Subject: Self-driving transporter for packing lines

We make packing-line equipment and sell it through regional dealers. Their customers still push cartons from the store to the line by hand. We want an autonomous mobile transport robot that fetches a loaded cart, takes it to the line and leaves it there, and we want the matching cart with it. We expect to sell 400 sets a year.

The cart takes eight cartons of 488 x 474 x 202 mm in two layers, or other goods up to 140 kg, and needs a backrest higher than the stack. Its deck may be 650 mm high at most. Robot and cart together must fit in 1,300 x 1,400 mm on the floor, and the robot alone in 700 x 1,000 mm. With the cart empty, the set may weigh 160 kg. Dealers also fit tops of their own. These need four M10 threads on 406 x 610 mm, 352 mm above the floor, and weigh up to 200 kg with their load.

The robot works in dry halls (IP20), ten hours on a charge, at 0.9 m/s or more, up 5% ramps and over 15 mm door sills. Our navigation software parks it within 10 mm of its mark. The cart, and any surface close to it, is wiped daily with alkaline cleaner. Feet and hand trucks will hit the robot, so its low panels must stand a push of 200 N. People share the aisles: ISO 3691-4 applies. If the robot dies with a cart, one person must be able to part the two and roll the robot away without its main battery.

The works cost should stay under 15,000 euros a set, with tooling written off over two years. We have an assembly hall, a wiring shop and a test floor. Around us are the usual subcontractors for castings, mouldings, machining, sheet metal, profiles, printing, coating and electronics.

**Design reasoning**

**What the train asks of the floor**

1. **Worst case: 300 kg on a 5% ramp.** That is 160 kg of set and 140 kg of goods. The slope pulls with 300 x 9.81 x 0.05 = 147 N, and rolling at 2% adds 59 N. On two driven 125 mm wheels this is 206 / 2 x 0.0625 = 6.4 N m each.

**Taking a cart along without carrying it**

2. **The cart stays on its own six castors.** Lifting it would put 140 kg of goods, some 47 kg of cart and 33 kg of lift on a base rated for 200 kg. Towing it behind would make a train over 2 m long, against 1.4 m allowed. So the robot drives under the cart and pulls it from there.

3. **Two pins, 380 mm apart, hold it.** All the cart's castors swivel, so a single pin would let it turn about the robot. The 26 mm pin tips enter 56 mm socket mouths, which catches an error of (56 - 26) / 2 = 15 mm. Above the cone, 39.8 mm pins stand in 42 mm bores. The rear bore is slotted lengthwise to take up spacing errors.

4. **Springs raise the pins; a screw draws them down.** A screw pushing upward could jack up a badly parked cart. The springs give way instead: a pin that misses stays down, and its sensor doesn't report it seated. Drawing both down takes 184 mm x (1.94 + 0.87) N/mm = 517 N. The 60 W worm gearmotor and Tr12 x 3 screw give 750 N rated. The screw locks itself, so the lift needs no brake.

5. **The heights stack up from the dealers' 352 mm.** The lift's hood ends at 510 mm, the sockets start at 530 and the deck lies at 581. The hood steps down to 453 mm at the front, so that the 72 mm aerial passes under the cart's tubes at 540.

**Keeping the driven wheels on the floor**

6. **Two driven wheels near the middle, four castors at the corners.** The robot turns on the spot. Each castor screws into a post that also carries one of the M10 sockets, so a dealer's top loads the castors without bending the plate.

7. **Each drive slides upright on a ball guide.** A 150 mm swing arm is cheaper, but 144 N of traction at 62.5 mm would change the wheel's load by 60 N. The spring gives 60 mm x 4.05 N/mm = 243 N, and the drive's weight brings this to about 300 N. Travel is 20 mm up, onto rubber pads, and 16 mm down.

8. **The motor sits behind and above the axle.** In line with it, the 76 mm motor would hang 24 mm above the floor. A spur pair of 17 and 34 teeth lifts it to about 50 mm, level with the skirts. With the 9:1 planetary stage the ratio is 18:1:
   - Torque: 0.8 x 18 x 0.9 = 13 N m, of which the controller allows 9 continuously.
   - Speed: 3,000 / 18 = 167 rpm, or 1.09 m/s.
   - Brakes: 2 x 0.35 x 18 / 0.0625 = 202 N, against 147 N on the ramp.
   - Keys: at a 20 N m peak the hub key's flank bears 2,000 N / (19 x 2.5) = 42 MPa.

**Light enough, washable and within the price**

9. **The base frame is welded 5052 aluminium on a 12 mm plate.** A steel plate of equal stiffness weighs twice as much, and the set has 160 kg to spend.

10. **Cart and module housing are 304 stainless.** Painted steel costs less, but chips where carts and cartons rub, and then rusts under daily cleaning. Most cart tubes are 40 x 40 x 1.2 mm. With 700 N at mid-span, a cross tube sees 700 x 960 / 4 / 2,240 = 75 MPa. Legs and keels have 2 mm walls. The side screens between the legs start at 225 mm, as the scanners look out from 180 to 213 mm. So raised, the thin screens no longer clamp the legs' feet, and the legs must do without them: at 9 N m the two wheels pull with 288 N, or 72 N a leg, and legs 362 mm long, even with their tops free to turn, sway by 72 x 362³ / (3 x 193,000 x 73,400) = 0.08 mm. The castor bars carry their castors without the screens' help. The worst is an outer castor at its rated 981 N, trailing outward past the keel's end: 981 x (41 + 38) / 427 = 182 MPa, where 304 yields at about 210.

11. **Cover and skirts are vacuum-formed ABS.** An injection tool for an 890 x 580 mm cover would load each of the first 800 sets with more than 100 euros. Forming asks for draft, rounded corners and openings routed afterwards. The two corner covers have jaws and a latch that forming can't make, so they are printed in PA12.

**Power, sight and stopping**

12. **Bought electrics.** A 24 V, 40 Ah pack feeds everything but the brake release through a 50 A fuse, a disconnect and a 32 A breaker. Two 270° safety scanners at opposite corners look out between skirts and cover. A safety controller brakes the motors, then removes torque and drops two contactors. Gearmotors, castors, guides, bearings and switchgear are also bought.

13. **Leads that move.** Motor, brake and encoder leads drop through grommets with slack for the drives' 36 mm of travel. Four different connectors on top of the base keep the module's plugs from being swapped.

14. **A dead robot.** A long 6 mm key through the module's right side turns the lift motor's shaft. The pins are free after (8 + 44) / 3 x 10 = about 175 turns. A spring-return selector releases the brakes from a small battery of its own.

**Making**

- Frame, brackets, housing and cart sheets: laser-cut and bent; seams welded.
- Cart tubes and subframe members: sawn square or mitred.
- Gear cases and scanner brackets: milled from 6061.
- Motor plates: laser-cut, then seat, dowel hole and dowel slot finished in one set-up.
- Axles, posts, sockets, pins and bushes: turned. Gears: hobbed and case-hardened.
- Treads: polyurethane moulded onto the hubs.

**Assembly and service**

- Weld the frame; fit castors and posts.
- Build each drive on the bench. Pass the lip seal over the bare axle before the hub key goes in, or the key cuts it. Screw the drive up under the plate.
- Fit skirts, lights, scanners, tray and switchgear, then top frame, battery and cover.
- Build the lift on its subframe, bolt it down with four M10, plug it in and lower the housing.
- Weld the cart, then fit its sockets and castors.
- In service, the housing lifts off on leads about 750 mm long before it is unplugged. The battery lifts out once module, cover and strap are off.

**Check against the brief**

- Top load 200 kg on the given threads: met for a centred load on a level floor, with about 500 N on each castor, rated 981 N. On a sill the base can rock onto two castors, with about 1,000 N each: they need a higher rating.
- Cart load 140 kg: met for strength with the goods spread over the deck, at most 182 of 210 MPa. Tipping at a start with 9 N m on each wheel would be close, an estimated 130 N m against 138. With a cart on, the controller therefore caps starts, and braking in reverse, at 8 N m on each wheel: about 130 x 8 / 9 = 116 N m, and the ramp's 6.4 still fits; to be tested. Heavier carts need a gentler start.
- Cartons and backrest: met; 429 mm above the deck, for a 404 mm stack.
- Deck height: met, 581 of 650 mm.
- Floor space, castors swung outward: met, 1,182 x 1,201 mm coupled (1,300 x 1,400 allowed) and 608 x 901 mm alone (700 x 1,000).
- Mass: not shown until weighed. Adding up the pieces gives an estimated 144 kg of the 160 allowed, before the added stop buttons. The 125 kg budget is overrun and must be reset.
- Speed: met, 1.09 m/s for the 0.9 asked.
- Ramp: met, 6.4 of 9 N m, or of the 8 allowed at a start. At its foot the wheel load drops to about 268 N, which asks a friction of 0.38; polyurethane on dry concrete gives about 0.5 or more.
- Sills of 15 mm: to be tested rolling. Missed from rest, where a castor against a lip of 5 to 10 mm stops the laden train. Larger castors would change every height above them; may dealers lay 5% wedges, 15 / 0.05 = 300 mm long, on both sides of each sill instead, and do the doors clear them?
- Ten hours: missed if it drives all day. 960 Wh allows 96 W on average. Electronics and lights are rated at about 75 W, and rolling the full train takes 59 x 1.09 = 64 W, before losses and what the released brakes draw: 960 / 139 = 6.9 hours at most. A larger pack or thriftier electronics must be worked out; what share of the day does the buyer's robot drive?
- Parking error: to be tested. The sockets catch 15 mm, but a full cart must then shift sideways on its castors.
- IP20, cleaner and the 200 N push on the skins: to be tested.
- Parting a dead robot from its cart: provided for; the effort is to be tested. On a ramp the freed cart would roll off, as 5% slope beats 2% rolling, so its castors have foot brakes, all six alike to have two in reach from any side. Two are set before the pins are freed; with a third of the weight on them, they ask a friction of 0.05 x 3 = 0.15. They must be let off before the next trip. The pedals reach 111 mm from the swivel and pass 10 mm under the keels; the castor bought must keep to that sweep.
- ISO 3691-4: missed as it stands. There is one stop button, and the coupled cart overhangs it by 109 mm. The set needs more stop buttons, in reach all round the coupled cart; their places and wiring must be worked out. Under the side screens the scanners see only the cart's legs, and finding the cart by these alone must be tested. Sites need an assessment.
- Cost: not costed. A priced parts list, with tooling spread over 800 sets, must show it under 15,000 euros. Formed skins, laser-cut sheet and bought drives serve it.
- Another weak spot: the disconnect's handle lies behind a pull-off corner cover. Its shaft must reach out through an opening there, which isn't in the model yet.

**Open points**

- The model below has neither the added stop buttons nor a cure for the sills yet.
- Release waits for the stop buttons, the disconnect's handle, the castors' rating, the ten hours and the costing.
- The buyer's answer on the sills decides whether the castors stay.

design.py (build123d, millimetres) builds the pieces and their assembly, and ends with product, the parts list, where each made piece names the folder of its shop programs. Its other words: bodies: what moves as one, the first standing still; joins: how the copies of a body hold; joints: a tree, each at 0 in the pose drawn; stops: copies that meet at the end of a range; couples: gears, screws, belts and cables; followers: pushed along until they touch; rolls: how it runs on the floor; springs: their two ends; cables: drawn only; order: each copy with the way it comes from, and how far; show: about six seconds of the product at work; along: threaded on before the wire is fixed; carries: the load of its use; yearly: how many are made in a year; spec: the ratings, loads, sizes and flows of such a product; drives: what moves each axis; tools: tool points with their payload; tolerances: datums, sizes and fits that matter, by piece. Part 1 of 5:

FILE: design.py
"""Autonomous transport robot for 200 kg, with a pin module and the cart that it takes along.
x points to the robot's right, y forward, z up from the floor under the body's centre."""
import math

from build123d import *


# ---- Top cover
BODY_W, BODY_L, BODY_H, BODY_R = 580, 890, 352, 55
RIM_Z, SHOULDER_Z, SHOULDER_R = 213, 314, 8
COVER_WALL, COVER_DRAFT, COVER_HOLE, COVER_CORD = 3, 2, 31, 3
COVER_LEAD, COVER_LEAD_ANGLE, COVER_LEAD_R = 1.5, 20, 0.5  # lead-in for the four O-rings, with rounded edges (ISO 3601-2)
COVER_MOUTH = COVER_HOLE + 2 * COVER_LEAD * math.tan(math.radians(COVER_LEAD_ANGLE))
COVER_TOP = BODY_H - 1  # the load lies on the four sockets, not on the cover
PLATEAU_W, PLATEAU_L, PLATEAU_R, PLATEAU_DRAFT = 470, 780, 22, 15
COVE_R, PLATEAU_EDGE_R = 25, 6
WINDOW_W, WINDOW_H, WINDOW_X, CAMERA_Z = 52, 30, 38, 272
REAR_HOLE, REAR_HOLE_X, REAR_HOLE_Z = 7, -115, 270

# ---- Skirts, light band and corner covers
WALL_X, WALL_Y = 222, 374  # outer faces of the frame's walls, behind the light band
SKIRT_OUT, SKIRT_DEPTH, SKIRT_WALL, SKIRT_DRAFT = 46, 35, 2.5, 3
SKIRT_TOP, ARCH_Z, CLEARANCE = 180, 142, 50
SKIRT_CORNER_R, SKIRT_EDGE_R = 10, 6
SIDE_SKIRT = (-340, 372, 176, 65)  # its two ends, half the apron, arch radius
END_SKIRT = (-220, 184, 100, 55)
TAB_W, TAB_H, TAB_L, TAB_T, TAB_SCREW = 50, 40, 65, 4, 55  # bonded skirt brackets
SIDE_TAB, END_TAB = 135, 36
WHEEL_NOTCH = (216, 26)  # lets the drive wheel through the side skirt's lower return
PAD_W, PAD_H, PAD_T, PAD_ZS = 34, 28, 2, (82, 134)
ECHO_X, ECHO_Z, ECHO_SLOT, ECHO_SLANT = 70, 105, (58, 12), 12
FLANK_WINDOW, FLANK_WINDOW_Z = (24, 46, 22), 87  # in both flanks of the front apron: across, height, depth
REAR_ECHO_Y, REAR_ECHO_Z = -248, 134  # at the top of the rear wheel arches, above the castors' tyres
BAND_T, BAND_OUT, BAND_TOP, BAND_HOLE = 2, 42, 230, 4  # wide holes: acrylic grows more than the wall
SIDE_BAND, END_BAND = (-292, 45, 330, 45), (-178, 45, 140, 45)  # each end at the wall, and its mitre
BAND_SCREW_Z, SIDE_BAND_SCREWS, END_BAND_SCREWS = 222, (-240, 0, 240), (-110, 110)
LED_Z, LED_W, LED_T, SIDE_LED_L, END_LED_L = 200, 10, 2.5, 500, 200
CORNER_W, CORNER_WALL, CORNER_BACK, CORNER_HOOD_H = 61, 2.5, 20, 30
CATCH_AT, CATCH_HOLE, CATCH_H, TONGUE_W, TONGUE_T, EAR_PLAY = 12, 6, 1.2, 8, 3.5, 0.3  # the corner cover's detent
JAW_BACK, JAW_Y, JAW_T, JAW_LEAD = 18, 6.8, 3, (6, 3)  # its jaws over and under the plate, and their lead-in

# ---- Frame
SHEET = 3
PLATE_W, PLATE_L, PLATE_EAR, PLATE_Z, PLATE_T = 460, 764, (60, 17), 152, 12
PLATE_TOP = PLATE_Z + PLATE_T
BOX_W, BOX_L, BOX_Y = 180, 234, 229
BOX_FLOOR = CLEARANCE + SHEET
RING_Z, RING_T, RING_OPENING = 296, 4, (360, 510)
RING_TOP = RING_Z + RING_T
LUG_W, LUG_X, LUG_Y, LUG_INSET = 24, 120, 270, 7  # the top frame's lugs end 1 inside the cover, and take its knocks before any sensor
SIDE_WALL_L, END_WALL_L, WALL_FLANGE, WALL_NUT = 560, 280, 30, 18
SIDE_WALL_NUTS, END_WALL_NUTS = (-170, 170), (-115, 115)
VENT_Z, VENT, VENT_PITCH = 258, (36, 8), 20
LEAD_HOLE, LED_LEAD, CAMERA_LEAD_X, BOX_LEADS = 12, 12, 55, (-40, -14, 14, 40)
PANEL_W, PANEL_H, PANEL_BACK, PANEL_Z, PANEL_ROUND, PANEL_SQUARE = 56, 48, 24, 196, -12, 14
ROCKER_CUTOUT, ROCKER_Z = (13, 19.2), 175  # standard cut-out of a 21 x 15 rocker; the charging switch lies under its socket
POST_X, POST_Y, POST_D, POST_THREAD, TOMMY_D = 203, 305, 32, 24, 8
SOCKET_D, SOCKET_NECK, SOCKET_STUD, SOCKET_THREAD, SOCKET_FLATS, FLATS_H = 36, 26, 24, 35, 32, 12

# ---- Wheels and castors
WHEEL_D, WHEEL_W, TRACK, AXLE_Y = 125, 32, 445, -38
AXLE_Z = WHEEL_D / 2
RIM_D, RIM_BORE, TREAD_CROWN, HUB_D, HUB_L = 111, 97, 1, 44, 28
HUB_HOLES = (74, 6, 16)  # pitch circle, number, diameter
TRAIL, CASTOR_CENTRE_D, CASTOR_HEAD_D, CASTOR_HEAD_H = 38, 96, 54, 16
PEDAL = (110, 30, 5)  # of the cart castors' foot brakes: reach from the swivel, width, thickness
BASE_CASTORS = [(-POST_X, -POST_Y, -15), (POST_X, -POST_Y, 0), (-POST_X, POST_Y, 0), (POST_X, POST_Y, 0)]  # x, y, swivel

# ---- Sprung drives
MODULE, PINION_TEETH, GEAR_TEETH, BACKLASH, PLANET_RATIO = 1.5, 17, 34, 0.1, 9
CENTRES = MODULE * (PINION_TEETH + GEAR_TEETH) / 2
LEAN = 49  # from upright: the motor lies behind and above the axle, level with the skirts' edge and 26 under the plate
PINION_AT = (-CENTRES * math.sin(math.radians(LEAN)), CENTRES * math.cos(math.radians(LEAN)))
MOTOR_Y, MOTOR_Z = AXLE_Y + PINION_AT[0], AXLE_Z + PINION_AT[1]
MOTOR_X, MOTOR_PLATE_T, MOTOR_PLATE_ARM = 145, 8, (80, 47, 26)  # the arm's length and height, and its end past the guide's middle
CASE_X = MOTOR_X + MOTOR_PLATE_T
CASE_BACK, CASE_FRONT, CASE_BELOW, CASE_ABOVE = 75, 46, 6, 57.5  # from the axle
CASE_R, CASE_T, CASE_CORNER, CASE_BOLT = 33, 33, 6, (37, 3)  # beside the wheel the case clears the floor by 29.5
BOSS_D, CASE_L, POCKET_DEPTH, GEAR_ROOM, PINION_ROOM, CASE_SHOULDER = 64, 61, 23, 58, 34, 36
MOTOR_BOLTS, MOTOR_FLANGE, MOTOR_FLANGE_T, MOTOR_PILOT, MOTOR_SHAFT, OUTPUT_D = (76, 44), (92, 64), 8, 32, 10, 12
DOWEL_D, DOWEL_L, DOWEL_DEPTH = 5, 16, 9
DOWEL_SLOT = (6, DOWEL_D + 0.06)  # the rear dowel locates the motor plate; the front one only clocks it, in a slot along their line
PLANETARY, STATOR, BRAKE, ENCODER = (62, 42), (76, 56), (62, 24), (48, 16)  # diameter, length
AXLE_D, AXLE_PLAY, COLLAR_D, COLLAR_L, END_GAP = 20, 0.03, 25, 10, 0.5
BEARING_D, BEARING_W, SEAT_GRIP = 42, 12, 0.008  # 6004, on a k5 seat and in an M7 bore
GEAR_X, GEAR_W, GEAR_L, GEAR_HUB_D = 160, 14, 18, 32
PINION_X, PINION_W, PINION_L, PINION_HUB_D = 150.5, 16, 24, 21
RELIEF_D, RELIEF_DEPTH = 20, 27  # room for the screw that holds the pinion
INNER_BEARING_X = GEAR_X + GEAR_L
OUTER_BEARING_X = INNER_BEARING_X + BEARING_W + COLLAR_L
SLEEVE_X, SLEEVE_L, SLEEVE_EDGE = OUTER_BEARING_X + BEARING_W, 10, 0.4
HUB_X = SLEEVE_X + SLEEVE_L
AXLE_X = GEAR_X + END_GAP
AXLE_L = HUB_X + HUB_L - END_GAP - AXLE_X
RIM_X = (TRACK - WHEEL_W) / 2
# At the 20 N m peak the keys' flanks bear 69 MPa in the pinion, 80 in the gear and 42 in the aluminium hub.
KEY, GEAR_KEY_L, HUB_KEY_L, KEY_SUNK, KEY_END, HUB_KEYWAY = 6, 16, 25, 3.5, 1.2, 12.8  # DIN 6885 A 6 x 6
AXLE_KEYS = [(GEAR_KEY_L, KEY_END + GEAR_KEY_L / 2), (HUB_KEY_L, AXLE_L - KEY_END - HUB_KEY_L / 2)]  # length, middle
SMALL_KEY, SMALL_KEY_L, SMALL_KEY_SUNK, PINION_KEYWAY = 4, 20, 2.5, 7.8  # DIN 6885 A 4 x 4 x 20
CAP_T, CAP_SPIGOT, CAP_PCD, CAP_BORE, CAP_PLAY, SEAL_D, SEAL_W = 6, 1.9, 52, 31, 0.05, 35, 7
CASE_THREADS = {6: 16, 4: 12}  # size: depth
WASHER_D, WASHER_T, WASHER_SINK, END_THREAD = 28, 6, 13.4, 12
# Each drive slides upright on a size 20 ball guide, so that driving and braking leave its wheel's load as it is.
SLIDE_Y, SLIDE_Z, SLIDE_H = 30, 102, 28
SLIDE_X = MOTOR_X - SLIDE_H
SLIDE_RAIL, SLIDE_RAIL_BOLTS, CARRIAGE, CARRIAGE_BOLTS = (20, 125, 15.5), 60, (42, 69, 22), (32, 32)
SLIDE_RAIL_Z, END_STOP_Z = 100, 170  # the middle of the rail's two screws; the screw whose head closes its top end
SLIDE_WINDOW, SLIDE_WINDOW_X = (32, 48), 132  # rail and carriage rise through the chassis plate here
RAIL_STOP, RAIL_STOP_BOLTS = (52, 40, 4), 22  # closes the rail's lower end, 1.5 under the carriage at full droop
HANGER_W, HANGER_T, HANGER_GROOVE, HANGER_BOLTS, HANGER_DOWELS, HANGER_THREAD = 60, 30, (20.1, 2), 24, 48, 16
HANGER_H, HANGER_MID = PLATE_Z - CLEARANCE, HANGER_GROOVE[1] - HANGER_T / 2
CASE_TOP = AXLE_Z + CASE_ABOVE
# At the rated load a bottomed drive squeezes its two pads by 1, and a blow of three times that by 4; metal meets after 6.4.
BUMP_PAD, BUMP_PAD_Y, STOP_D, STOP_L = (30, 16, 12), 31.5, 22, 8
BUMP, DROOP = PLATE_Z - CASE_TOP - BUMP_PAD[2], 16  # a short sill of 20 asks all its height; a step of 20 asks 11 of droop, a 5 % ramp's foot 8
TIE_D, TIE_L, TIE_THREAD, TIE_HOLE, TIE_NUT_H, TIE_TUBE = 6, 200, 11, 12, 5.2, (10, 7)
SPRING_D, SPRING_WIRE, SPRING_COILS, SPRING_FITTED, SPRING_FREE = 36, 3.5, 11, 100, 160
SEAT_D, SEAT_T, SEAT_H, SEAT_NECK, SPRING_HOLE = 40, 3, 8, 16, 44
SEAT_SPIGOT = SPRING_D - 2 * SPRING_WIRE - 1
SPRING_X, SPRING_Z = CASE_X + CASE_T / 2, CASE_TOP + SEAT_T
SPRING_TOP = SPRING_Z + SPRING_FITTED + SEAT_T
TIE_TUBE_Z, LOCK_NUT_Z = CASE_TOP + SEAT_H + TIE_NUT_H, SPRING_TOP + SHEET + STOP_L + DROOP
SPRING_BRIDGE_W, STRAP_W, FOOT, FOOT_SCREW = 80, 40, 24, 15

# ---- Electrics of the base
SCANNER_X, SCANNER_Y, SCANNER_Z, SCANNER_D, SCANNER_H, SCANNER_BACK = 235, 390, 150, 94, 152, 55
MOUNT_W, MOUNT_H, MOUNT_T, MOUNT_WINDOW, MOUNT_FEET, MOUNT_THREAD = 72, 120, 10, (16, 24), (-26, 0), 14
MOUNT_PINS = (-13, 28)  # two dowels keep each scanner's aim
SCANNER_PLUG_Z, SCANNER_BOLTS = 250, (28, 44)
BATTERY, BATTERY_PAD, PAD_SQUEEZE = (164, 218, 200), 12, 4
BATTERY_TOP = BOX_FLOOR + BATTERY[2]
BATTERY_PLUG_Y, FUSE, FUSE_AT = -315, (24, 66, 25), (-160, -200)
RESISTOR, RESISTOR_AT, BACKUP, BACKUP_AT = (30, 66, 20), (-126, -45), (46, 80, 52), (172, -180)
UNIT_FOOT, UNIT_FOOT_T = 12, 4  # these units and the disconnect have a foot at each end
# The disconnect stands behind the rear left corner panel; its handle is beside the charging socket, under the pull-off cover
DISCONNECT, DISCONNECT_BACK, DISCONNECT_SHAFT, HANDLE, HANDLE_GAP, HANDLE_SEAT = (46, 44, 54), 108, 8, (26, 9, 11.5), 0.5, 5
CONTROLLER, CONTROLLER_Y, CONTROLLER_BOLTS = (140, 110, 36), -40, (156, 90)
GROMMET_Y, GROMMET_X, REAR_GROMMET_Y, GROMMET_HOLE, GROMMET_BORE = 75, 60, -200, 22, 16
TRAY_W, TRAY_L, TRAY_Y, TRAY_BOLTS, PILLAR_H = 146, 344, 102, (200, 324), 60  # it leaves 38 free before the switchgear's wire entries
TRAY_EARS = (218, 20)
PILLAR_STUD = 8
TRAY_Z = PLATE_TOP + PILLAR_H
TRAY_TOP = TRAY_Z + SHEET
COMPUTER, COMPUTER_Y, ROUTER, ROUTER_Y, UNIT_BOLTS = (115, 111, 48), 192, (113, 89, 28), 70, (60, 60)
STABILISER, STABILISER_Y, SPEAKER, SPEAKER_Y = (90, 110, 36), 185, (76, 76, 34), 295
BOARD, BOARD_Y, BOARD_BOLTS, STANDOFF_H = (140, 80, 1.6), -25, (130, 70), 10
BOARD_Z = TRAY_Z + STANDOFF_H
BOARD_PLUGS = {"power": (-48, 30), "front echo": (-20, 30), "host": (20, 30), "button": (48, 30),
               "left lights": (-48, -30), "rear echo": (-20, -30), "can": (20, -30), "right lights": (48, -30), "latch": (-58, -14)}
ECHO, ECHO_BOLTS, ECHO_BODY, TRANSDUCER_D, TRANSDUCER_PITCH = (14, 48, 14), 40, (32, 9), 10, 15
FRONT_SPACER, REAR_SPACER, SPACER_STUD = 60, 20, 6  # they bring the transducers out to the skin
ECHO_FOOT, ECHO_LEG, ECHO_SCREW, ECHO_SCREW_PITCH, ECHO_LEAD_HOLE = 30, 24, 21, 24, 6
RAIL_X, RAIL_Y, RAIL_L, RAIL_BOLTS = 151, 155, 220, 175
RAIL_W, RAIL_H = 35, 7.5  # top-hat rail EN 60715
RAIL_TOP = PLATE_TOP + RAIL_H
BREAKER_YS = (250, 232, 214, 196)  # main, logic, charge, lift
TERMINALS_Y, RELAY_Y, CHARGE_RELAY_Y, POWER_RELAY_Y, CONTACTOR_YS, SAFETY_Y = 145, 80, 104, 56, (72, 120), 205
STANDBY_FUSE_Y, DIODES_Y, SLIM_TERMINAL = 181, 151, (10, 40, 52)
DEVICE_L, DEVICE_CLAMP = 80, 33  # length across the rail; its terminals from the middle
ENTRY_D, POWER_ENTRY_D, ENTRY_DROP, ENTRY_DEPTH = 5, 9, 7, 2  # wire entries in both ends, so far under the shoulder
BREAKER, TERMINALS, RELAY = (17.5, 44, 68), (60, 40, 46), (28, 44, 62)  # width, shoulder, height
CONTACTOR, SAFETY, LIFT_DRIVER, MODULE_CONTROLLER = (45, 60, 85), (90, 80, 110), (70, 36, 56), (45, 36, 56)
PORT_X, PORT_Y, PORT_PITCH, PORT_W, PORT_H, PORT_SLOT = -60, 280, 40, 166, 47, (148, 28)  # the plugs' rings stand above the cover
# Keys of the M12 connectors to IEC 61076-2-111 (L), -101 (A) and -109 (X), as ribs of x, y, width, length
CODINGS = {"L": [(0, -1.5, 4, 1), (-1.5, 0, 1, 4)], "A": [(3.5, 0, 1.5, 1.5)], "X": [(0, 0, 8, 0.8), (0, 0, 0.8, 8)]}
SHELF_W, SHELF_L, SHELF_H, SHELF_BOLTS = 80, 60, 28, 50
CAMERA, CAMERA_Y = (140, 28, 32), 423
SHELF_Z = CAMERA_Z - CAMERA[2] / 2
SHELF_SCREW_Z = SHELF_Z + 17
CLIP_H, LOOM_LOW, LOOM_HIGH, LOOM_MAIN = 8, 180, 250, 280
LOOM_X = WALL_X - SHEET - CLIP_H
CLIPS = [(-1, -70, LOOM_LOW), (-1, 140, LOOM_LOW), (-1, 140, LOOM_HIGH), (-1, -140, LOOM_MAIN), (-1, 140, LOOM_MAIN),
         (1, -70, LOOM_LOW), (1, 140, LOOM_LOW), (1, -140, LOOM_HIGH), (1, 140, LOOM_HIGH)]  # side, y, z
EARTH_AT = (125, 320)

# ---- Pin module
HOUSING_W, HOUSING_L, HOUSING_Z, HOUSING_T = 540, 840, 316, 1.5
HOOD_Z, CONSOLE_Z, STEP_Y = 510, 453, 60
BUTTON_Z, BUTTON_XS, BUTTON_HOLE = 420, (-198, -138, 138, 198), 22.5  # stop, reset, lamp, brake release; IEC 60947-5-1
HOUSING_VENTS = (-340, 120)  # y, and height over the housing's edge
ANTENNA_AT = (-218, 360)  # ahead of the coupled cart's cross tube
CART_SENSOR_AT, CART_SENSOR_D, CART_SENSOR_Z = (-235, -300), 30, 516  # 24 under the cart: the acetal sockets meet the hood first
PIN_D, PIN_PLAY, PIN_PITCH, LIFT_Y = 40, 0.2, 380, -180
PIN_YS = (LIFT_Y - PIN_PITCH / 2, LIFT_Y + PIN_PITCH / 2)
PIN_L, PIN_TIP_D, PIN_TAPER, PIN_BORE, PIN_BORE_L, PIN_PCD, PIN_SCREW_D, PIN_THREAD = 132, 26, 10, 26, 126, 33, 3, 7
PIN_COLLAR_D, PIN_COLLAR_T, PIN_SENSOR_Z = 70, 5, 438
# Springs raise the pins and the beam draws them down. Coupled, the pins bear on their sockets' floors, 24 deep in the straight bore,
# and put 330 N of the cart's weight on the robot. They follow a rising socket by 8, so 11 stay engaged on a step of 20
PIN_RISE, PIN_FOLLOW = 60, 8
STROKE, PIN_YIELD = PIN_RISE + PIN_FOLLOW, PIN_RISE + 2
PIN_SPRING_D, PIN_SPRING_WIRES, PIN_SPRING_COILS, PIN_SPRING_FREE, SPRING_GUIDE_D = 25, (2.5, 3), 40, 335, 18  # wires: rear, front
SUB_W, SUB_L, SUB_Y, SUB_T, SUB_TAIL = 450, 680, 10, 5, (236, 470)  # its tail runs on under the lift
SUB_TOP = BODY_H + SUB_T
SUB_WINDOWS = [(-152, -100, 64, 300), (152, -100, 64, 300), (152, 180, 64, 170), (0, 120, 110, 50),
               (-45, 257, 230, 110)]  # x, y, width, length; the last gives fingers room round the plugs
SUB_TUBE, SUB_TUBE_WALL, SIDE_MEMBER_L, CROSS_MEMBER_Y = (20, 40), 2, 570, 72  # tubes on edge carry the load to the four bolts
CROSS_MEMBER_L, MEMBER_VENT, MEMBER_VENT_PITCH = 2 * POST_X - SUB_TUBE[0], 6, 350
BRIDGE_W, BRIDGE_L, BRIDGE_T, BRIDGE_TOP, BRIDGE_FOOT, BRIDGE_SCREW = 160, 464, 4, 504, 28, 18
BRIDGE_WINDOW, BRIDGE_WINDOW_Y, BRIDGE_BOLTS = (100, 90), 115, 430
BRIDGE_NOTCH = (36, 46)  # opens the right front window through the bend, for the lift motor's can
GUIDE_D, GUIDE_FLANGE_D, GUIDE_PCD = 54, 84, 72
WIPER_D, WIPER_H, WIPER_Z = 48, 4, 494  # low enough to stay on the shank of a lowered pin
BUFFER_D, BUFFER_H, BUFFER_Y = 25, 25, 55
BEAM_W, BEAM_T, BEAM_EYE, BEAM_HOLE = 50, 10, 60, 42  # the pins float in the beam; only their bushes guide them
BEAM_Z = SUB_TOP + BUFFER_H + STROKE
BEAM_TOP = BEAM_Z + BEAM_T
PIN_Z = BEAM_Z - PIN_FOLLOW
PIN_SPRING_FITTED = PIN_Z + PIN_BORE_L - SUB_TOP
SPRING_GUIDE_L, FOOT_THREAD = PIN_SPRING_FITTED - PIN_YIELD, 14
SCREW_Y = -105  # where the pulls of the two pin springs balance
ROD_D, ROD_YS, ROD_L = 16, (-255, -200), BRIDGE_TOP - SUB_TOP  # they keep the beam level when one pin alone pulls at it (40 N m), and locate the bridge
BALL_BUSH, BALL_BUSH_FLANGE, BALL_BUSH_PCD = (28, 70), (48, 6), 38
SCREW_D, SCREW_LEAD, JOURNAL_D, NUT_D, NUT_FLANGE, NUT_PCD = 12, 3, 8, 22, (48, 6), 36  # Tr12 x 3
THRUST_D, THRUST_H, THRUST_PCD, THRUST_BORE, THRUST_BEARING = 76, 12, 62, 19, (24, 8)  # 628
LIFT_MOTOR, LIFT_MOTOR_BOLTS, LIFT_CAN, WORM_AT = (70, 60, 38), (54, 44), (38, 135), (20, 18)  # the can's diameter and end; its axis
LIFT_MOTOR_Z = BRIDGE_TOP - BRIDGE_T - LIFT_MOTOR[2]
# Without power a long 6 mm hexagon key or bit winds the pins free in 175 turns: a tube in the right side leads it to the motor's shaft
HAND_Y, HAND_Z = SCREW_Y + WORM_AT[0], LIFT_MOTOR_Z + WORM_AT[1]
HAND_KEY, HAND_HUB, KEY_TUBE, KEY_TUBE_L = 6, (14, 12), (12, 9), 118
LIMIT_Y, LIMIT_GAP, LIMIT_AHEAD, LIMIT_SLOT, PROXIMITY_L = LIFT_Y + 35, 1.5, 1, 5, 70
LIMIT_ZS = (BEAM_Z - STROKE + LIMIT_AHEAD, BEAM_TOP - LIMIT_AHEAD)  # each switches as the beam's edge reaches its middle
LIFT_SENSORS = [(LIMIT_Y, z) for z in LIMIT_ZS] + [(y, PIN_SENSOR_Z) for y in PIN_YS]
STAY_W, STAY_Y, STAY_FLANGE, STAY_BOLTS, STAY_SCREW = 220, 346, 30, 170, 18
MODULE_RAIL_Y, MODULE_TERMINALS_X, MODULE_CONTROLLER_X, LIFT_DRIVER_X = 170, -68, -5, 62
HOUSING_PORT, JUNCTION, JUNCTION_AT = (60, 384), (70, 20, 16), (170, 320)  # the housing's one plug, in the stay, and its terminal strip

# ---- Cart
TUBE, TUBE_R, LIGHT_WALL, HEAVY_WALL = 40, 3, 1.2, 2
DECK, DECK_Z, DECK_CHAMFER, CART_SHEET = 1130, 580, 20, 1.2
DECK_UNDER, DECK_TOP, DECK_EDGE = DECK_Z - TUBE, DECK_Z + CART_SHEET, (DECK - TUBE) / 2
LEG_X, LEG_Y, STRINGER_X = 480, 300, 60
BAR_Z, BAR_T, BAR_L, BAR_PAD = 170, 8, 1030, 66
KEEL_Y, KEEL_L, KEEL_MITRE = 255, 310, 55
GUSSET, GUSSET_T, SCREEN_LOW, SCREEN_TOP = 78, 3, 225, 302  # the scanners look out under the screens
GUARD_W, GUARD_TOP, GUARD_CHAMFER, POST_NOTCH = 1000, 1010, 15, 46
GUARD_X, GUARD_Z = (GUARD_W - TUBE) / 2, GUARD_TOP - TUBE / 2
LEDGE_W, LEDGE_L, LEDGE_LIP, LEDGE_Y = 630, 80, 20, -610
COUPLING_W, COUPLING_L, COUPLING_T, COUPLING_Y = 110, 750, 5, -55
# The 35 degree cones catch a pin 15 off, and the robot docks within 10. On them the pins push the cart sideways with 170 and 75 N.
CUP_D, CUP_H, CUP_FLANGE, CUP_PCD, CUP_BORE, CUP_MOUTH, CUP_CONE, CUP_SLOT = 76, 49, (106, 5), 90, 42, 56, 10, 48
CUP_FLOOR = PIN_Z + PIN_L - DECK_UNDER + COUPLING_T
COUPLING_WINDOW, COUPLING_WINDOW_YS = (70, 190), (-160, 170)
CART_CASTOR_Y = 480
CART_CASTORS = [(x, y, 80 if y < 0 else 0) for y in (-CART_CASTOR_Y, 0, CART_CASTOR_Y) for x in (-LEG_X, LEG_X)]
CARTON, CARTON_GAP = (488, 474, 202), 4

# ---- Fasteners
CLEAR = {3: 3.4, 4: 4.5, 5: 5.5, 6: 6.6, 8: 9, 10: 11, 12: 12.5, 16: 16.2}
CAP_HEAD = {3: (5.5, 2.5), 4: (7, 3), 5: (8.5, 4), 6: (10, 5), 8: (13, 6), 10: (16, 8)}  # head, key
BUTTON_HEAD = {3: (5.7, 2), 4: (7.6, 2.5), 5: (9.5, 3), 10: (17.5, 6)}
CLINCH_HOLE, STANDOFF_HOLE, SINK_M4, SINK_M5 = 6.4, 4.2, 9, 11.2

SIDES = (-1, 1)
ON_BASE = (Align.CENTER, Align.CENTER, Align.MIN)
HANGING = (Align.CENTER, Align.CENTER, Align.MAX)
UP, DOWN, LEFT, RIGHT, FRONT, BACK = (0, 0, 1), (0, 0, -1), (-1, 0, 0), (1, 0, 0), (0, 1, 0), (0, -1, 0)


def grid(pitch, x=0, y=0):
    """The four corners of a rectangular hole pattern."""
    return [(x + i * pitch[0] / 2, y + j * pitch[1] / 2) for j in SIDES for i in SIDES]


def ring(pcd, count, start=45, x=0, y=0):
    """Holes evenly spaced on a pitch circle."""
    turns = [math.radians(start + 360 * k / count) for k in range(count)]
    return [(x + pcd / 2 * math.cos(a), y + pcd / 2 * math.sin(a)) for a in turns]


def at(x, y, z, axis=UP, x_dir=None):
    """The place of a piece whose own z points along axis."""
    return Location(Plane((x, y, z), x_dir or (FRONT if axis[0] else RIGHT), axis))


def spot(place):
    return (place.position.X, place.position.Y)


# ---- Hole patterns and places that several pieces share
POSTS = grid((2 * POST_X, 2 * POST_Y))
# Right, left, rear and front wall: x along it, y the height over the floor, z outward.
WALLS = [at(WALL_X, 0, 0, RIGHT, FRONT), at(-WALL_X, 0, 0, LEFT, BACK), at(0, -WALL_Y, 0, BACK, RIGHT), at(0, WALL_Y, 0, FRONT, LEFT)]
SCANNERS = [Rot(0, 0, turn) * Pos(SCANNER_X, -SCANNER_Y) * Rot(0, 0, -45) for turn in (0, 180)]  # x looks outward
CORNERS = [Rot(0, 0, turn) * Pos(WALL_X, WALL_Y) * Rot(0, 0, 45) for turn in (180, 0)]


def along_walls(side, end):
    return [wall * Pos(u, 0) for wall, row in zip(WALLS, (side, side, end, end)) for u in row]


TABS = [p * Pos(0, PLATE_Z, SKIRT_OUT - SKIRT_WALL) for p in along_walls((-SIDE_TAB, SIDE_TAB), (-END_TAB, END_TAB))]
TAB_SCREWS = [spot(p * Pos(0, 0, -TAB_SCREW)) for p in TABS]
LED_LEADS = [p * Pos(0, LED_Z) for p in along_walls([SIDE_LED_L / 2 + LED_LEAD], [END_LED_L / 2 + LED_LEAD])]
WALL_LEADS = [*LED_LEADS, *[WALLS[3] * Pos(s * CAMERA_LEAD_X, CAMERA_Z) for s in SIDES], *[at(x, BOX_Y + BOX_L / 2, ECHO_Z, FRONT) for x in BOX_LEADS]]
RING_SCREWS = [spot(p * Pos(0, 0, -WALL_NUT)) for p in along_walls(SIDE_WALL_NUTS, END_WALL_NUTS)]
MOUNT_SCREWS = [spot(p * Pos(-SCANNER_BACK - MOUNT_T / 2, u)) for p in SCANNERS for u in MOUNT_FEET]
MOUNT_DOWELS = [spot(p * Pos(-SCANNER_BACK - MOUNT_T / 2, u)) for p in SCANNERS for u in MOUNT_PINS]
CATCHES = [spot(p * Pos(CATCH_AT, 0)) for p in CORNERS]
HANGER_SCREWS, HANGER_PINS = ([p for s in SIDES for p in ring(pitch, 2, 90, s * (SLIDE_X + HANGER_MID), SLIDE_Y)] for pitch in (HANGER_BOLTS, HANGER_DOWELS))
FRONT_ECHOES = [WALLS[3] * Pos(-s * ECHO_X, ECHO_Z, SKIRT_OUT - ECHO[2]) * Rot(0, 0, s * ECHO_SLANT) for s in SIDES]
REAR_ECHOES = [at(s * (PLATE_W / 2 + REAR_SPACER), REAR_ECHO_Y, REAR_ECHO_Z, (s, 0, 0), UP) for s in SIDES]
FRONT_ECHO_FEET, REAR_ECHO_FEET = ([p * Pos(*q) for p in pair for q in ring(ECHO_BOLTS, 2, 90)] for pair in (FRONT_ECHOES, REAR_ECHOES))
BOX_ECHO_HOLES = [(p.position.X, p.position.Z - CLEARANCE) for p in FRONT_ECHO_FEET]
ECHO_SCREWS = [p for s in SIDES for p in ring(ECHO_SCREW_PITCH, 2, 90, s * (PLATE_W / 2 - ECHO_SCREW), REAR_ECHO_Y)]
DISCONNECT_PLACE = CORNERS[0] * Pos(-DISCONNECT_BACK, PANEL_SQUARE, PLATE_TOP)
FOOTED = [(Pos(*FUSE_AT), FUSE), (DISCONNECT_PLACE, DISCONNECT), (Pos(*RESISTOR_AT), RESISTOR), (Pos(*BACKUP_AT), BACKUP)]
UNIT_FOOT_SCREWS = [spot(p * Pos(*q)) for p, size in FOOTED for q in ring(size[1] + UNIT_FOOT, 2, 90)]
# From the axle: three of the motor's screws go on into the gear case; the fourth stands before the gear, and ends in the motor plate.
LONG_BOLTS = grid(MOTOR_BOLTS, *PINION_AT)
SHORT_BOLT = LONG_BOLTS.pop(1)
CASE_DOWELS = [(PINION_AT[0] - MOTOR_BOLTS[0] / 2, PINION_AT[1]), (CASE_BOLT[0], PINION_AT[1])]
ON_REAR_HOLE = Pos(REAR_HOLE_X, -BODY_L / 2, REAR_HOLE_Z - RIM_Z) * Rot(90 - COVER_DRAFT, 0, 0)
SPRING_SCREWS = [(s * SPRING_X, AXLE_Y + j * (SPRING_BRIDGE_W / 2 + FOOT_SCREW)) for s in SIDES for j in SIDES]
STRAP_SCREWS = [(s * (BOX_W / 2 + FOOT_SCREW), -BOX_Y) for s in SIDES]
RAIL_SCREWS = grid((2 * RAIL_X, RAIL_BOLTS), 0, RAIL_Y)
BOARD_SCREWS = grid(BOARD_BOLTS, 0, BOARD_Y) + [(0, BOARD_Y + s * BOARD_BOLTS[1] / 2) for s in SIDES]
PILLARS = grid(TRAY_BOLTS, 0, TRAY_Y)
GROMMETS = [(x, GROMMET_Y) for x in (-GROMMET_X, 0, GROMMET_X)] + [(s * (BOX_W / 2 + 35), REAR_GROMMET_Y) for s in SIDES]
PORTS = [(PORT_X + (k - 1.5) * PORT_PITCH, PORT_Y) for k in range(4)]  # supply, stop circuit, network, aerial
PORT_SCREWS = [(PORT_X + s * (PORT_W / 2 + FOOT_SCREW), PORT_Y) for s in SIDES]
BRIDGE_SCREWS = grid((BRIDGE_W + 2 * BRIDGE_SCREW, BRIDGE_BOLTS), 0, LIFT_Y)
GUIDE_SCREWS = [p for y in PIN_YS for p in ring(GUIDE_PCD, 4, y=y)]
CUP_SCREWS = [p for y in PIN_YS for p in ring(CUP_PCD, 4, y=y)]
STAY_FEET = [(s * STAY_BOLTS / 2, STAY_Y - STAY_SCREW) for s in SIDES]
STAY_NUTS = [(s * STAY_BOLTS / 2, STAY_Y + STAY_SCREW) for s in SIDES]
MODULE_RAIL_SCREWS = [(s * RAIL_BOLTS / 2, MODULE_RAIL_Y) for s in SIDES]
THRUST_SCREWS = ring(THRUST_PCD, 2, 0, 0, SCREW_Y)
BUFFERS = [(0, SCREW_Y + s * BUFFER_Y) for s in SIDES]
FOOT_SCREWS = [(0, y) for y in PIN_YS + ROD_YS]
NUT_SCREWS, BUSH_SCREWS = ring(NUT_PCD, 2, 90, 0, SCREW_Y), [p for y in ROD_YS for p in ring(BALL_BUSH_PCD, 4, y=y)]


# ---- Sketches and features that many pieces use
def turned(*steps):
    """Half section of a round piece, through (diameter, z)."""
    return Face(Wire.make_polygon([(d / 2, 0, z) for d, z in steps]))


def bend_radius(t):
    return t if t < 3 else t + 1


def folded(plane, t, *corners):
    """Section of a sheet that is bent square at the corners of its middle line."""
    line = [Vector(*c) for c in corners]
    ways = [(b - a).normalized() for a, b in zip(line, line[1:])]
    across = [Vector(-w.Y, w.X) * (t / 2) for w in ways]
    shifts = [across[0], *(a + b for a, b in zip(across, across[1:])), across[-1]]
    face = Face(Wire.make_polygon([p + s for p, s in zip(line, shifts)] + [p - s for p, s in zip(line, shifts)][::-1]))
    for k in range(1, len(line) - 1):
        inward = shifts[k] * math.copysign(1, ways[k - 1].cross(ways[k]).Z)
        for corner, radius in ((line[k] + inward, bend_radius(t)), (line[k] - inward, bend_radius(t) + t)):
            face = face.fillet_2d(radius, [face.vertices().sort_by_distance(corner)[0]])
    return plane * face


def hat(width, height, t=SHEET, foot=FOOT):
    """Hat section across x, by its outer sizes, with its feet on z = 0."""
    leg, end = (width - t) / 2, width / 2 + foot
    return folded(Plane.XZ, t, (-end, t / 2), (-leg, t / 2), (-leg, height - t / 2), (leg, height - t / 2), (leg, t / 2), (end, t / 2))


def involute(teeth):
    """Outline of a 20 degree spur gear, with a tooth on +x."""
    pitch, pressure = MODULE * teeth / 2, math.radians(20)
    base, root, tip = pitch * math.cos(pressure), pitch - 1.25 * MODULE, pitch + MODULE

    def point(radius, k, hand):
        roll = math.acos(min(base / radius, 1))
        half = (math.pi * MODULE / 2 - BACKLASH) / (2 * pitch) + math.tan(pressure) - pressure - math.tan(roll) + roll
        return Vector(radius, 0).rotate(Axis.Z, 360 * k / teeth + hand * math.degrees(half))

    edges = []
    for k in range(teeth):
        for hand in SIDES:
            edges.append(Edge.make_line(point(root, k, hand), point(base, k, hand)))
            edges.append(Edge.make_three_point_arc(*(point(r, k, hand) for r in (base, pitch, tip))))
        edges.append(Edge.make_three_point_arc(*(point(tip, k, hand) for hand in (-1, 0, 1))))
        edges.append(Edge.make_three_point_arc(point(root, k, 1), point(root, k + 0.5, 0), point(root, k + 1, -1)))
    return Face(Wire(edges))


def drill(d, spots=((0, 0),), plane=Plane.XY, depth=None):
    """Holes square to a plane; right through, if no depth is given."""
    with Locations(plane), Locations(*spots):
        Hole(d / 2, depth)


def hexagon(flats, z, height, mode=Mode.ADD):
    corners = [(x, y, z) for x, y in ring(flats / math.cos(math.pi / 6), 6, 0)]
    extrude(Face(Wire.make_polygon(corners)), height, dir=UP, mode=mode)


def block(size, *places, mode=Mode.ADD):
    """Boxes that stand on the given points."""
    with Locations(*(places or [(0, 0, 0)])):
        Box(*size, align=ON_BASE, mode=mode)


def boss(d, height, *places, mode=Mode.ADD):
    """Cylinders that stand on the given points."""
    with Locations(*(places or [(0, 0, 0)])):
        Cylinder(d / 2, height, align=ON_BASE, mode=mode)


def keyway(width, reach, length):
    block((reach, width, length), (reach / 2, 0, 0), mode=Mode.SUBTRACT)


# ---- Skin of the base
def cover_form(inset=0):
    """The cover as a solid, standing on its rim; with an inset, the room inside it."""
    shoulder, top = SHOULDER_Z - RIM_Z - inset, COVER_TOP - RIM_Z - inset
    step = inset * math.tan(math.radians(45 - PLATEAU_DRAFT / 2))
    with BuildPart() as form:
        with BuildSketch():
            RectangleRounded(BODY_W - 2 * inset, BODY_L - 2 * inset, BODY_R - inset)
        extrude(amount=shoulder, taper=COVER_DRAFT)
        fillet(form.edges().group_by(Axis.Z)[-1], SHOULDER_R - inset)
        with BuildSketch(Plane.XY.offset(shoulder)):
            RectangleRounded(PLATEAU_W - 2 * step, PLATEAU_L - 2 * step, PLATEAU_R - step)
        extrude(amount=top - shoulder, taper=PLATEAU_DRAFT)
        fillet(form.faces().filter_by(Plane.XY).sort_by(Axis.Z)[1].inner_wires()[0].edges(), COVE_R + inset)
        fillet(form.edges().group_by(Axis.Z)[-1], PLATEAU_EDGE_R - inset)
    return form.part


def make_top_cover():
    outside, room = cover_form(), cover_form(COVER_WALL)
    with BuildPart() as cover:
        add(outside)
        add(room, mode=Mode.SUBTRACT)
        with Locations(Plane.XY.offset(COVER_TOP - RIM_Z)), Locations(*POSTS):
            CounterSinkHole(COVER_HOLE / 2, COVER_MOUTH / 2, counter_sink_angle=2 * COVER_LEAD_ANGLE)
        lead_ins = cover.faces(Select.LAST).filter_by(GeomType.CONE)
        fillet(lead_ins.edges().filter_by(GeomType.CIRCLE), COVER_LEAD_R)
        with BuildSketch(), Locations((PORT_X, PORT_Y)):
            SlotOverall(*PORT_SLOT)
        extrude(amount=BODY_H, mode=Mode.SUBTRACT)
        with BuildSketch(Pos(0, BODY_L / 2, CAMERA_Z - RIM_Z) * Rot(90 - COVER_DRAFT, 0, 0)), GridLocations(2 * WINDOW_X, 0, 2, 1):
            SlotOverall(WINDOW_W, WINDOW_H)
        extrude(amount=4 * COVER_WALL, mode=Mode.SUBTRACT)
        drill(REAR_HOLE, plane=ON_REAR_HOLE, depth=4 * COVER_WALL)
    return cover.part


def skirt_form(sizes, inset=0):
    """A skirt as a solid, lying on its rim: a bar under the light band and an apron between two wheel arches."""
    start, end, apron, arch_r = sizes
    x0, x1, half = start + inset, end - inset, apron - inset
    top, arch, low = SKIRT_TOP - inset, ARCH_Z + inset, CLEARANCE + inset
    with BuildPart() as form:
        with BuildSketch() as outline:
            Polygon((x1, top), (x0, top), (x0, arch), (-half, arch), (-half, low), (half, low), (half, arch), (x1, arch), align=None)
            in_arch = lambda v: abs(v.Y - arch) < 0.01 and abs(abs(v.X) - half) < 0.01
            fillet([v for v in outline.vertices() if not in_arch(v)], SKIRT_CORNER_R - inset)
            fillet(outline.vertices().filter_by(in_arch), arch_r + inset)
        extrude(amount=SKIRT_DEPTH - inset)
        draft(form.faces().filter_by(Plane.XY, reverse=True), Plane.XY, SKIRT_DRAFT)
        fillet(form.edges().group_by(Axis.Z)[-1], SKIRT_EDGE_R - inset)
    return form.part


def make_side_skirt():
    outside, room = skirt_form(SIDE_SKIRT), skirt_form(SIDE_SKIRT, SKIRT_WALL)
    with BuildPart() as skirt:
        add(outside)
        add(room, mode=Mode.SUBTRACT)
        block((WHEEL_NOTCH[0], 20, WHEEL_NOTCH[1]), (0, CLEARANCE, 0), mode=Mode.SUBTRACT)
    return skirt.part


def make_rear_skirt():
    outside, room = skirt_form(END_SKIRT), skirt_form(END_SKIRT, SKIRT_WALL)
    with BuildPart() as skirt:
        add(outside)
        add(room, mode=Mode.SUBTRACT)
    return skirt.part


def make_front_skirt():
    shell = make_rear_skirt()
    with BuildPart() as skirt:
        add(shell)
        drill(CLEAR[5], [(0, z) for z in PAD_ZS])
        with BuildSketch(), Locations(*[(s * END_SKIRT[2], FLANK_WINDOW_Z) for s in SIDES]):
            RectangleRounded(*FLANK_WINDOW[:2], 5.5)
        extrude(amount=FLANK_WINDOW[2], mode=Mode.SUBTRACT)
        with BuildSketch():
            for s in SIDES:
                with Locations((s * ECHO_X, ECHO_Z)):
                    SlotOverall(*ECHO_SLOT, rotation=90 - s * ECHO_SLANT)
        extrude(amount=SKIRT_DEPTH, mode=Mode.SUBTRACT)
    return skirt.part


def make_skirt_bracket():
    with BuildPart() as bracket:
        extrude(folded(Plane.YZ, TAB_T, (-TAB_H, -TAB_T / 2), (-TAB_T / 2, -TAB_T / 2), (-TAB_T / 2, -TAB_L)), TAB_W / 2, both=True)
        drill(CLEAR[5], [(0, -TAB_SCREW)], Plane.XZ)
    return bracket.part


def make_charging_pad():
    with BuildPart() as pad:
        with BuildSketch():
            RectangleRounded(PAD_W, PAD_H, 3)
        extrude(amount=PAD_T)
        drill(5)
    return pad.part


def band_section():
    """The diffuser, as (height, distance from the wall): a flange, a channel over the LEDs, an apron on the skirt."""
    t, channel, knee, lip = BAND_T, 10, SKIRT_TOP + 8, SKIRT_TOP + 0.5
    return [(BAND_TOP, 0), (BAND_TOP, t), (RIM_Z + 1, t), (RIM_Z + 1, channel), (knee + t, channel), (lip + t, BAND_OUT),
            (lip, BAND_OUT), (knee + 0.5, channel - t), (RIM_Z + 1 - t, channel - t), (RIM_Z + 1 - t, 0)]


def diffuser(start, start_mitre, end, end_mitre, screws):
    with BuildPart() as band:
        with BuildSketch(Plane.YZ.offset(start - 2 * BAND_OUT)):
            Polygon(*band_section(), align=None)
        extrude(amount=end - start + 4 * BAND_OUT, dir=RIGHT)
        split(bisect_by=Plane((start, 0, 0), z_dir=Vector(RIGHT).rotate(Axis.Y, -start_mitre)))
        split(bisect_by=Plane((end, 0, 0), z_dir=Vector(LEFT).rotate(Axis.Y, end_mitre)))
        drill(BAND_HOLE, [(u, BAND_SCREW_Z) for u in screws])
    return band.part


def make_side_diffuser():
    return diffuser(*SIDE_BAND, SIDE_BAND_SCREWS)


def make_end_diffuser():
    return diffuser(*END_BAND, END_BAND_SCREWS)


def make_charging_cover():
    """Slides along -x onto the plate's ear. Two slotted cheeks with long, flared jaws guide it and take knocks; the tongue between them only latches.
    Fingers hook behind its open lower rim, at the ear's height, to pull it off."""
    w, shelf = CORNER_WALL, SKIRT_TOP + 0.5
    with BuildPart() as cover:
        boss(2 * SKIRT_OUT, shelf + w - ARCH_Z, (0, 0, ARCH_Z))
        fillet(cover.edges().group_by(Axis.Z)[-1], 4)
        boss(2 * (SKIRT_OUT - w), shelf - ARCH_Z, (0, 0, ARCH_Z), mode=Mode.SUBTRACT)
        with BuildSketch(Plane.XY.offset(shelf)), Locations((-CORNER_BACK, 0)):
            RectangleRounded(2 * CORNER_BACK - 6, CORNER_W, 12)
        extrude(amount=CORNER_HOOD_H)
        with BuildSketch(Plane.XY.offset(shelf)), Locations((-CORNER_BACK, 0)):
            RectangleRounded(2 * (CORNER_BACK - w) - 6, CORNER_W - 2 * w, 12 - w)
        extrude(amount=CORNER_HOOD_H - w, mode=Mode.SUBTRACT)
        block((2 * SKIRT_OUT, CORNER_W, RIM_Z), (SKIRT_OUT - CORNER_BACK, 0, 0), mode=Mode.INTERSECT)
        block((30, 6, shelf - ARCH_Z), *[(29, s * (PLATE_EAR[1] / 2 - 0.2), ARCH_Z) for s in SIDES])
        block((JAW_BACK + 16, JAW_T, shelf - ARCH_Z), *[(8 - JAW_BACK / 2, s * JAW_Y, ARCH_Z) for s in SIDES])
        low, (lead, flare), end = PLATE_Z - EAR_PLAY, JAW_LEAD, PLATE_EAR[0] / 2 + EAR_PLAY / 2
        with BuildSketch(Plane.XZ):
            Polygon((-JAW_BACK, low - flare), (lead - JAW_BACK, low), (end, low), (end, PLATE_TOP), (lead - JAW_BACK, PLATE_TOP),
                    (-JAW_BACK, PLATE_TOP + flare), align=None)
        extrude(amount=PLATE_EAR[1] / 2 + EAR_PLAY, both=True, mode=Mode.SUBTRACT)
        drop, pip = 3 * EAR_PLAY, (CATCH_HOLE - EAR_PLAY) / 2
        block((38, TONGUE_W, TONGUE_T), (25, 0, PLATE_Z - drop - TONGUE_T))
        with Locations((CATCH_AT, 0, PLATE_Z - drop)):  # 45 degrees from its very foot, so that it rides in and out
            Cone(pip + drop, pip - CATCH_H, drop + CATCH_H, align=ON_BASE)
    return cover.part


def make_button_cover():
    plain = make_charging_cover()
    with BuildPart() as cover:
        add(plain)
        drill(20, [(PANEL_ROUND, PANEL_Z)], Plane.YZ)
    return cover.part

# ---- Frame
def make_chassis_plate():
    with BuildPart() as plate:
        with BuildSketch():
            Rectangle(PLATE_W, PLATE_L)
            with Locations(*CORNERS):  # ears for the corner covers
                RectangleRounded(*PLATE_EAR, 5)
            with Locations(*SCANNERS):
                Rectangle(SCANNER_D + 6, 3 * SCANNER_D, mode=Mode.SUBTRACT)
            with Locations((0, -BOX_Y), (0, BOX_Y)):
                RectangleRounded(BOX_W - 2 * SHEET, BOX_L - 2 * SHEET, 6, mode=Mode.SUBTRACT)
            with Locations(*[(s * SLIDE_WINDOW_X, SLIDE_Y) for s in SIDES]):
                RectangleRounded(*SLIDE_WINDOW, 6, mode=Mode.SUBTRACT)
        extrude(amount=PLATE_T)
        drill(CLEAR[12], POSTS)
        drill(SPRING_HOLE, [(s * SPRING_X, AXLE_Y) for s in SIDES])
        drill(GROMMET_HOLE, GROMMETS)
        drill(CATCH_HOLE, CATCHES)
        drill(CLEAR[5], MOUNT_SCREWS)
        drill(CLEAR[8], HANGER_SCREWS)
        drill(DOWEL_D, HANGER_PINS + MOUNT_DOWELS)
        drill(5, [*TAB_SCREWS, *SPRING_SCREWS, *STRAP_SCREWS, *RAIL_SCREWS, *ECHO_SCREWS, *PILLARS, EARTH_AT])
        drill(4, grid(CONTROLLER_BOLTS, 0, CONTROLLER_Y) + UNIT_FOOT_SCREWS)
    return plate.part


def make_battery_box():
    height, mid, relief = PLATE_Z - CLEARANCE, SHEET / 2, bend_radius(SHEET) + SHEET
    with BuildPart() as box:
        for plane, width, length in ((Plane.XZ, BOX_W, BOX_L), (Plane.YZ, BOX_L, BOX_W)):
            wall = width / 2 - mid
            extrude(folded(plane, SHEET, (-wall, height), (-wall, mid), (wall, mid), (wall, height)), length / 2 - relief, both=True)
    return box.part


def make_front_box():
    blank, front = make_battery_box(), Plane.XZ.offset(-BOX_L / 2)
    with BuildPart() as box:
        add(blank)
        drill(CLEAR[4], grid(UNIT_BOLTS, 0, STABILISER_Y - BOX_Y) + grid(UNIT_BOLTS, 0, SPEAKER_Y - BOX_Y))
        drill(LEAD_HOLE, [(0, SPEAKER_Y - BOX_Y), *ring(36, 6, 0, 0, SPEAKER_Y - BOX_Y)])  # sound and cooling air
        drill(3, BOX_ECHO_HOLES, front, 2 * SHEET)
        drill(LEAD_HOLE, [(x, ECHO_Z - CLEARANCE) for x in BOX_LEADS], front, 2 * SHEET)
    return box.part


def wall_blank(length, nuts, screws, led):
    """x runs along the wall, y is the height over the floor, z = 0 the outer face."""
    mid = SHEET / 2
    with BuildPart() as wall:
        extrude(folded(Plane.YZ, SHEET, (PLATE_TOP, -mid), (RING_Z - mid, -mid), (RING_Z - mid, -WALL_FLANGE)), length / 2, both=True)
        drill(CLINCH_HOLE, [(u, -WALL_NUT) for u in nuts], Plane.XZ.offset(-RING_Z), 2 * SHEET)
        drill(3, [(u, BAND_SCREW_Z) for u in screws])
        drill(LEAD_HOLE, [(led / 2 + LED_LEAD, LED_Z)])
    return wall.part


def make_side_wall():
    blank = wall_blank(SIDE_WALL_L, SIDE_WALL_NUTS, SIDE_BAND_SCREWS, SIDE_LED_L)
    with BuildPart() as wall:
        add(blank)
        with BuildSketch(), Locations((0, VENT_Z)), GridLocations(VENT_PITCH, 0, 12, 1):
            SlotOverall(*VENT, rotation=90)
        extrude(amount=-SHEET, mode=Mode.SUBTRACT)
    return wall.part


def make_rear_wall():
    return wall_blank(END_WALL_L, END_WALL_NUTS, END_BAND_SCREWS, END_LED_L)


def make_front_wall():
    blank = make_rear_wall()
    with BuildPart() as wall:
        add(blank)
        drill(CLINCH_HOLE, [(s * SHELF_BOLTS / 2, SHELF_SCREW_Z) for s in SIDES])
        drill(LEAD_HOLE, [(s * CAMERA_LEAD_X, CAMERA_Z) for s in SIDES])
    return wall.part


def panel_blank(across, z, turn):
    with BuildPart() as panel:
        with BuildSketch():
            Rectangle(PANEL_W, PANEL_H, align=(Align.CENTER, Align.MIN))
            with Locations((across, z - PLATE_TOP)):
                Rectangle(*ROCKER_CUTOUT, rotation=turn, mode=Mode.SUBTRACT)
        extrude(amount=-SHEET)
        drill(CLEAR[16], [(PANEL_ROUND, PANEL_Z - PLATE_TOP)])
    return panel.part


def make_corner_panel():
    return panel_blank(PANEL_SQUARE, PANEL_Z, 0)


def make_charging_panel():
    blank = panel_blank(PANEL_ROUND, ROCKER_Z, 90)
    with BuildPart() as panel:
        add(blank)
        drill(CLEAR[DISCONNECT_SHAFT], [(PANEL_SQUARE, PANEL_Z - PLATE_TOP)])
    return panel.part


def make_top_frame():
    with BuildPart() as frame:
        with BuildSketch():
            RectangleRounded(2 * WALL_X, 2 * WALL_Y, 20)
            with Locations(*SCANNERS):
                Rectangle(2 * SCANNER_BACK + 8, 3 * SCANNER_D, mode=Mode.SUBTRACT)
            with GridLocations(0, 2 * LUG_Y, 1, 2):
                RectangleRounded(BODY_W - 2 * LUG_INSET, LUG_W, 4)
            with GridLocations(2 * LUG_X, 0, 2, 1):
                RectangleRounded(LUG_W, BODY_L - 2 * LUG_INSET, 4)
            RectangleRounded(*RING_OPENING, 20, mode=Mode.SUBTRACT)
            with Locations((0, -BOX_Y)):  # the battery lifts out here
                RectangleRounded(BOX_W, BOX_L - 2 * SHEET, 6, mode=Mode.SUBTRACT)
            with Locations((PORT_X, PORT_Y)):
                SlotOverall(*PORT_SLOT, mode=Mode.SUBTRACT)
        extrude(amount=RING_T)
        drill(CLEAR[12], POSTS)
        drill(CLEAR[5], RING_SCREWS)
        drill(CLINCH_HOLE, PORT_SCREWS)
    return frame.part


def make_post():
    """M12 at both ends: the castor's stem below, the module socket above."""
    h, d = RING_Z - PLATE_TOP, POST_D
    with BuildPart() as post:
        revolve(turned((0, 0), (d - 2, 0), (d, 1), (d, h - 1), (d - 2, h), (0, h)), Axis.Z)
        for z in (0, h):
            drill(12, plane=Plane.XY.offset(z), depth=POST_THREAD)
        drill(TOMMY_D, [(0, h / 2)], Plane.XZ)  # for a tommy bar
    return post.part


def make_module_socket():
    """Takes one of the module's four M10 x 40 bolts; the cover lies on its shoulder."""
    top, d, neck = BODY_H - RING_TOP, SOCKET_D, SOCKET_NECK
    seat = COVER_TOP - COVER_WALL - RING_TOP
    with BuildPart() as socket:
        revolve(turned((0, -SOCKET_STUD), (9.4, -SOCKET_STUD), (12, 1.3 - SOCKET_STUD), (12, -3), (9.4, -3), (9.4, 0), (d - 1, 0), (d, 0.5),
                       (d, seat), (neck, seat), (neck, top - 1), (neck - 2, top), (14, top), (0, top - 7)), Axis.Z)
        drill(10, plane=Plane.XY.offset(top), depth=SOCKET_THREAD)
        block((10, d, FLATS_H), *[(s * (SOCKET_FLATS / 2 + 5), 0, seat - FLATS_H) for s in SIDES], mode=Mode.SUBTRACT)
    return socket.part


def hat_bracket(width, height):
    with BuildPart() as bracket:
        extrude(hat(width, height), STRAP_W / 2, both=True)
        drill(CLEAR[5], [(s * (width / 2 + FOOT_SCREW), 0) for s in SIDES])
    return bracket.part


def make_battery_strap():
    return hat_bracket(BOX_W, BATTERY_TOP + BATTERY_PAD - PAD_SQUEEZE + SHEET - PLATE_TOP)


def make_battery_pad():
    with BuildPart() as pad:
        with BuildSketch():
            RectangleRounded(BATTERY[0] - 4, STRAP_W, 3)
        extrude(amount=BATTERY_PAD)
    return pad.part


def make_port_bracket():
    blank = hat_bracket(PORT_W, PORT_H)
    with BuildPart() as bracket:
        add(blank)
        drill(CLEAR[16], [(x - PORT_X, 0) for x, y in PORTS])
    return bracket.part


def make_tray():
    with BuildPart() as tray:
        with BuildSketch(), Locations((0, TRAY_Y)):
            RectangleRounded(TRAY_W, TRAY_L, 8)
            with GridLocations(0, TRAY_BOLTS[1], 1, 2):
                RectangleRounded(*TRAY_EARS, 8)
        extrude(amount=SHEET)
        drill(CLEAR[5], PILLARS)
        drill(CLEAR[4], grid(UNIT_BOLTS, 0, COMPUTER_Y) + grid(UNIT_BOLTS, 0, ROUTER_Y))
        drill(40, [(0, COMPUTER_Y), (0, ROUTER_Y)])  # cooling air
        drill(STANDOFF_HOLE, BOARD_SCREWS)
    return tray.part


def make_interface_board():
    with BuildPart() as board:
        block(BOARD)
        drill(3.2, [(x, y - BOARD_Y) for x, y in BOARD_SCREWS])
    return board.part


def make_camera_shelf():
    mid = SHEET / 2
    with BuildPart() as shelf:
        extrude(folded(Plane.YZ, SHEET, (mid, SHELF_H), (mid, -mid), (SHELF_L, -mid)), SHELF_W / 2, both=True)
        drill(CLEAR[5], [(s * SHELF_BOLTS / 2, SHELF_SCREW_Z - SHELF_Z) for s in SIDES], Plane.XZ)
        drill(CLEAR[4], [(s * SHELF_BOLTS / 2, CAMERA_Y - WALL_Y) for s in SIDES])
    return shelf.part


def make_scanner_bracket():
    plug = SCANNER_PLUG_Z - PLATE_TOP
    with BuildPart() as bracket:
        with BuildSketch() as outline:
            Rectangle(MOUNT_W, MOUNT_H, align=(Align.CENTER, Align.MIN))
            fillet(outline.vertices().group_by(Axis.Y)[-1], 12)
            with Locations((0, plug)):
                RectangleRounded(*MOUNT_WINDOW, 6, mode=Mode.SUBTRACT)
        extrude(amount=MOUNT_T)
        drill(CLEAR[6], grid(SCANNER_BOLTS, 0, plug))  # wide for M5, so that the scan plane can be levelled
        drill(5, [(u, MOUNT_T / 2) for u in MOUNT_FEET], Plane.XZ, MOUNT_THREAD)
        drill(DOWEL_D, [(u, MOUNT_T / 2) for u in MOUNT_PINS], Plane.XZ, DOWEL_DEPTH)
    return bracket.part


def make_sensor_bracket():
    mid = SHEET / 2
    with BuildPart() as bracket:
        extrude(folded(Plane.YZ, SHEET, (-ECHO_LEG, -mid), (-mid, -mid), (-mid, -ECHO_FOOT)), ECHO[1] / 2 + 1, both=True)
        drill(CLEAR[5], ring(ECHO_SCREW_PITCH, 2, 0, 0, -ECHO_SCREW), Plane.XZ)
        drill(3, ring(ECHO_BOLTS, 2, 0, 0, REAR_ECHO_Z - PLATE_Z))
        drill(ECHO_LEAD_HOLE, [(0, REAR_ECHO_Z - PLATE_Z)])
    return bracket.part


# ---- Sprung drive; z runs outward along the axle
def make_hanger():
    """Hangs from the chassis plate at y = 0; the guide's rail lies in its groove, on z = 0."""
    with BuildPart() as hanger:
        block((HANGER_W, HANGER_H, HANGER_T), (0, -HANGER_H / 2, HANGER_MID - HANGER_T / 2))
        block((HANGER_GROOVE[0], HANGER_H, HANGER_GROOVE[1]), (0, -HANGER_H / 2, 0), mode=Mode.SUBTRACT)
        drill(CLEAR[6], ring(SLIDE_RAIL_BOLTS, 2, 90, 0, SLIDE_RAIL_Z - PLATE_Z))
        drill(8, ring(HANGER_BOLTS, 2, 0, 0, HANGER_MID), Plane.XZ, HANGER_THREAD)
        drill(DOWEL_D, ring(HANGER_DOWELS, 2, 0, 0, HANGER_MID), Plane.XZ, DOWEL_DEPTH)
        drill(4, ring(RAIL_STOP_BOLTS, 2, 0, 0, HANGER_MID), Plane.XZ.offset(HANGER_H), CASE_THREADS[4])
    return hanger.part
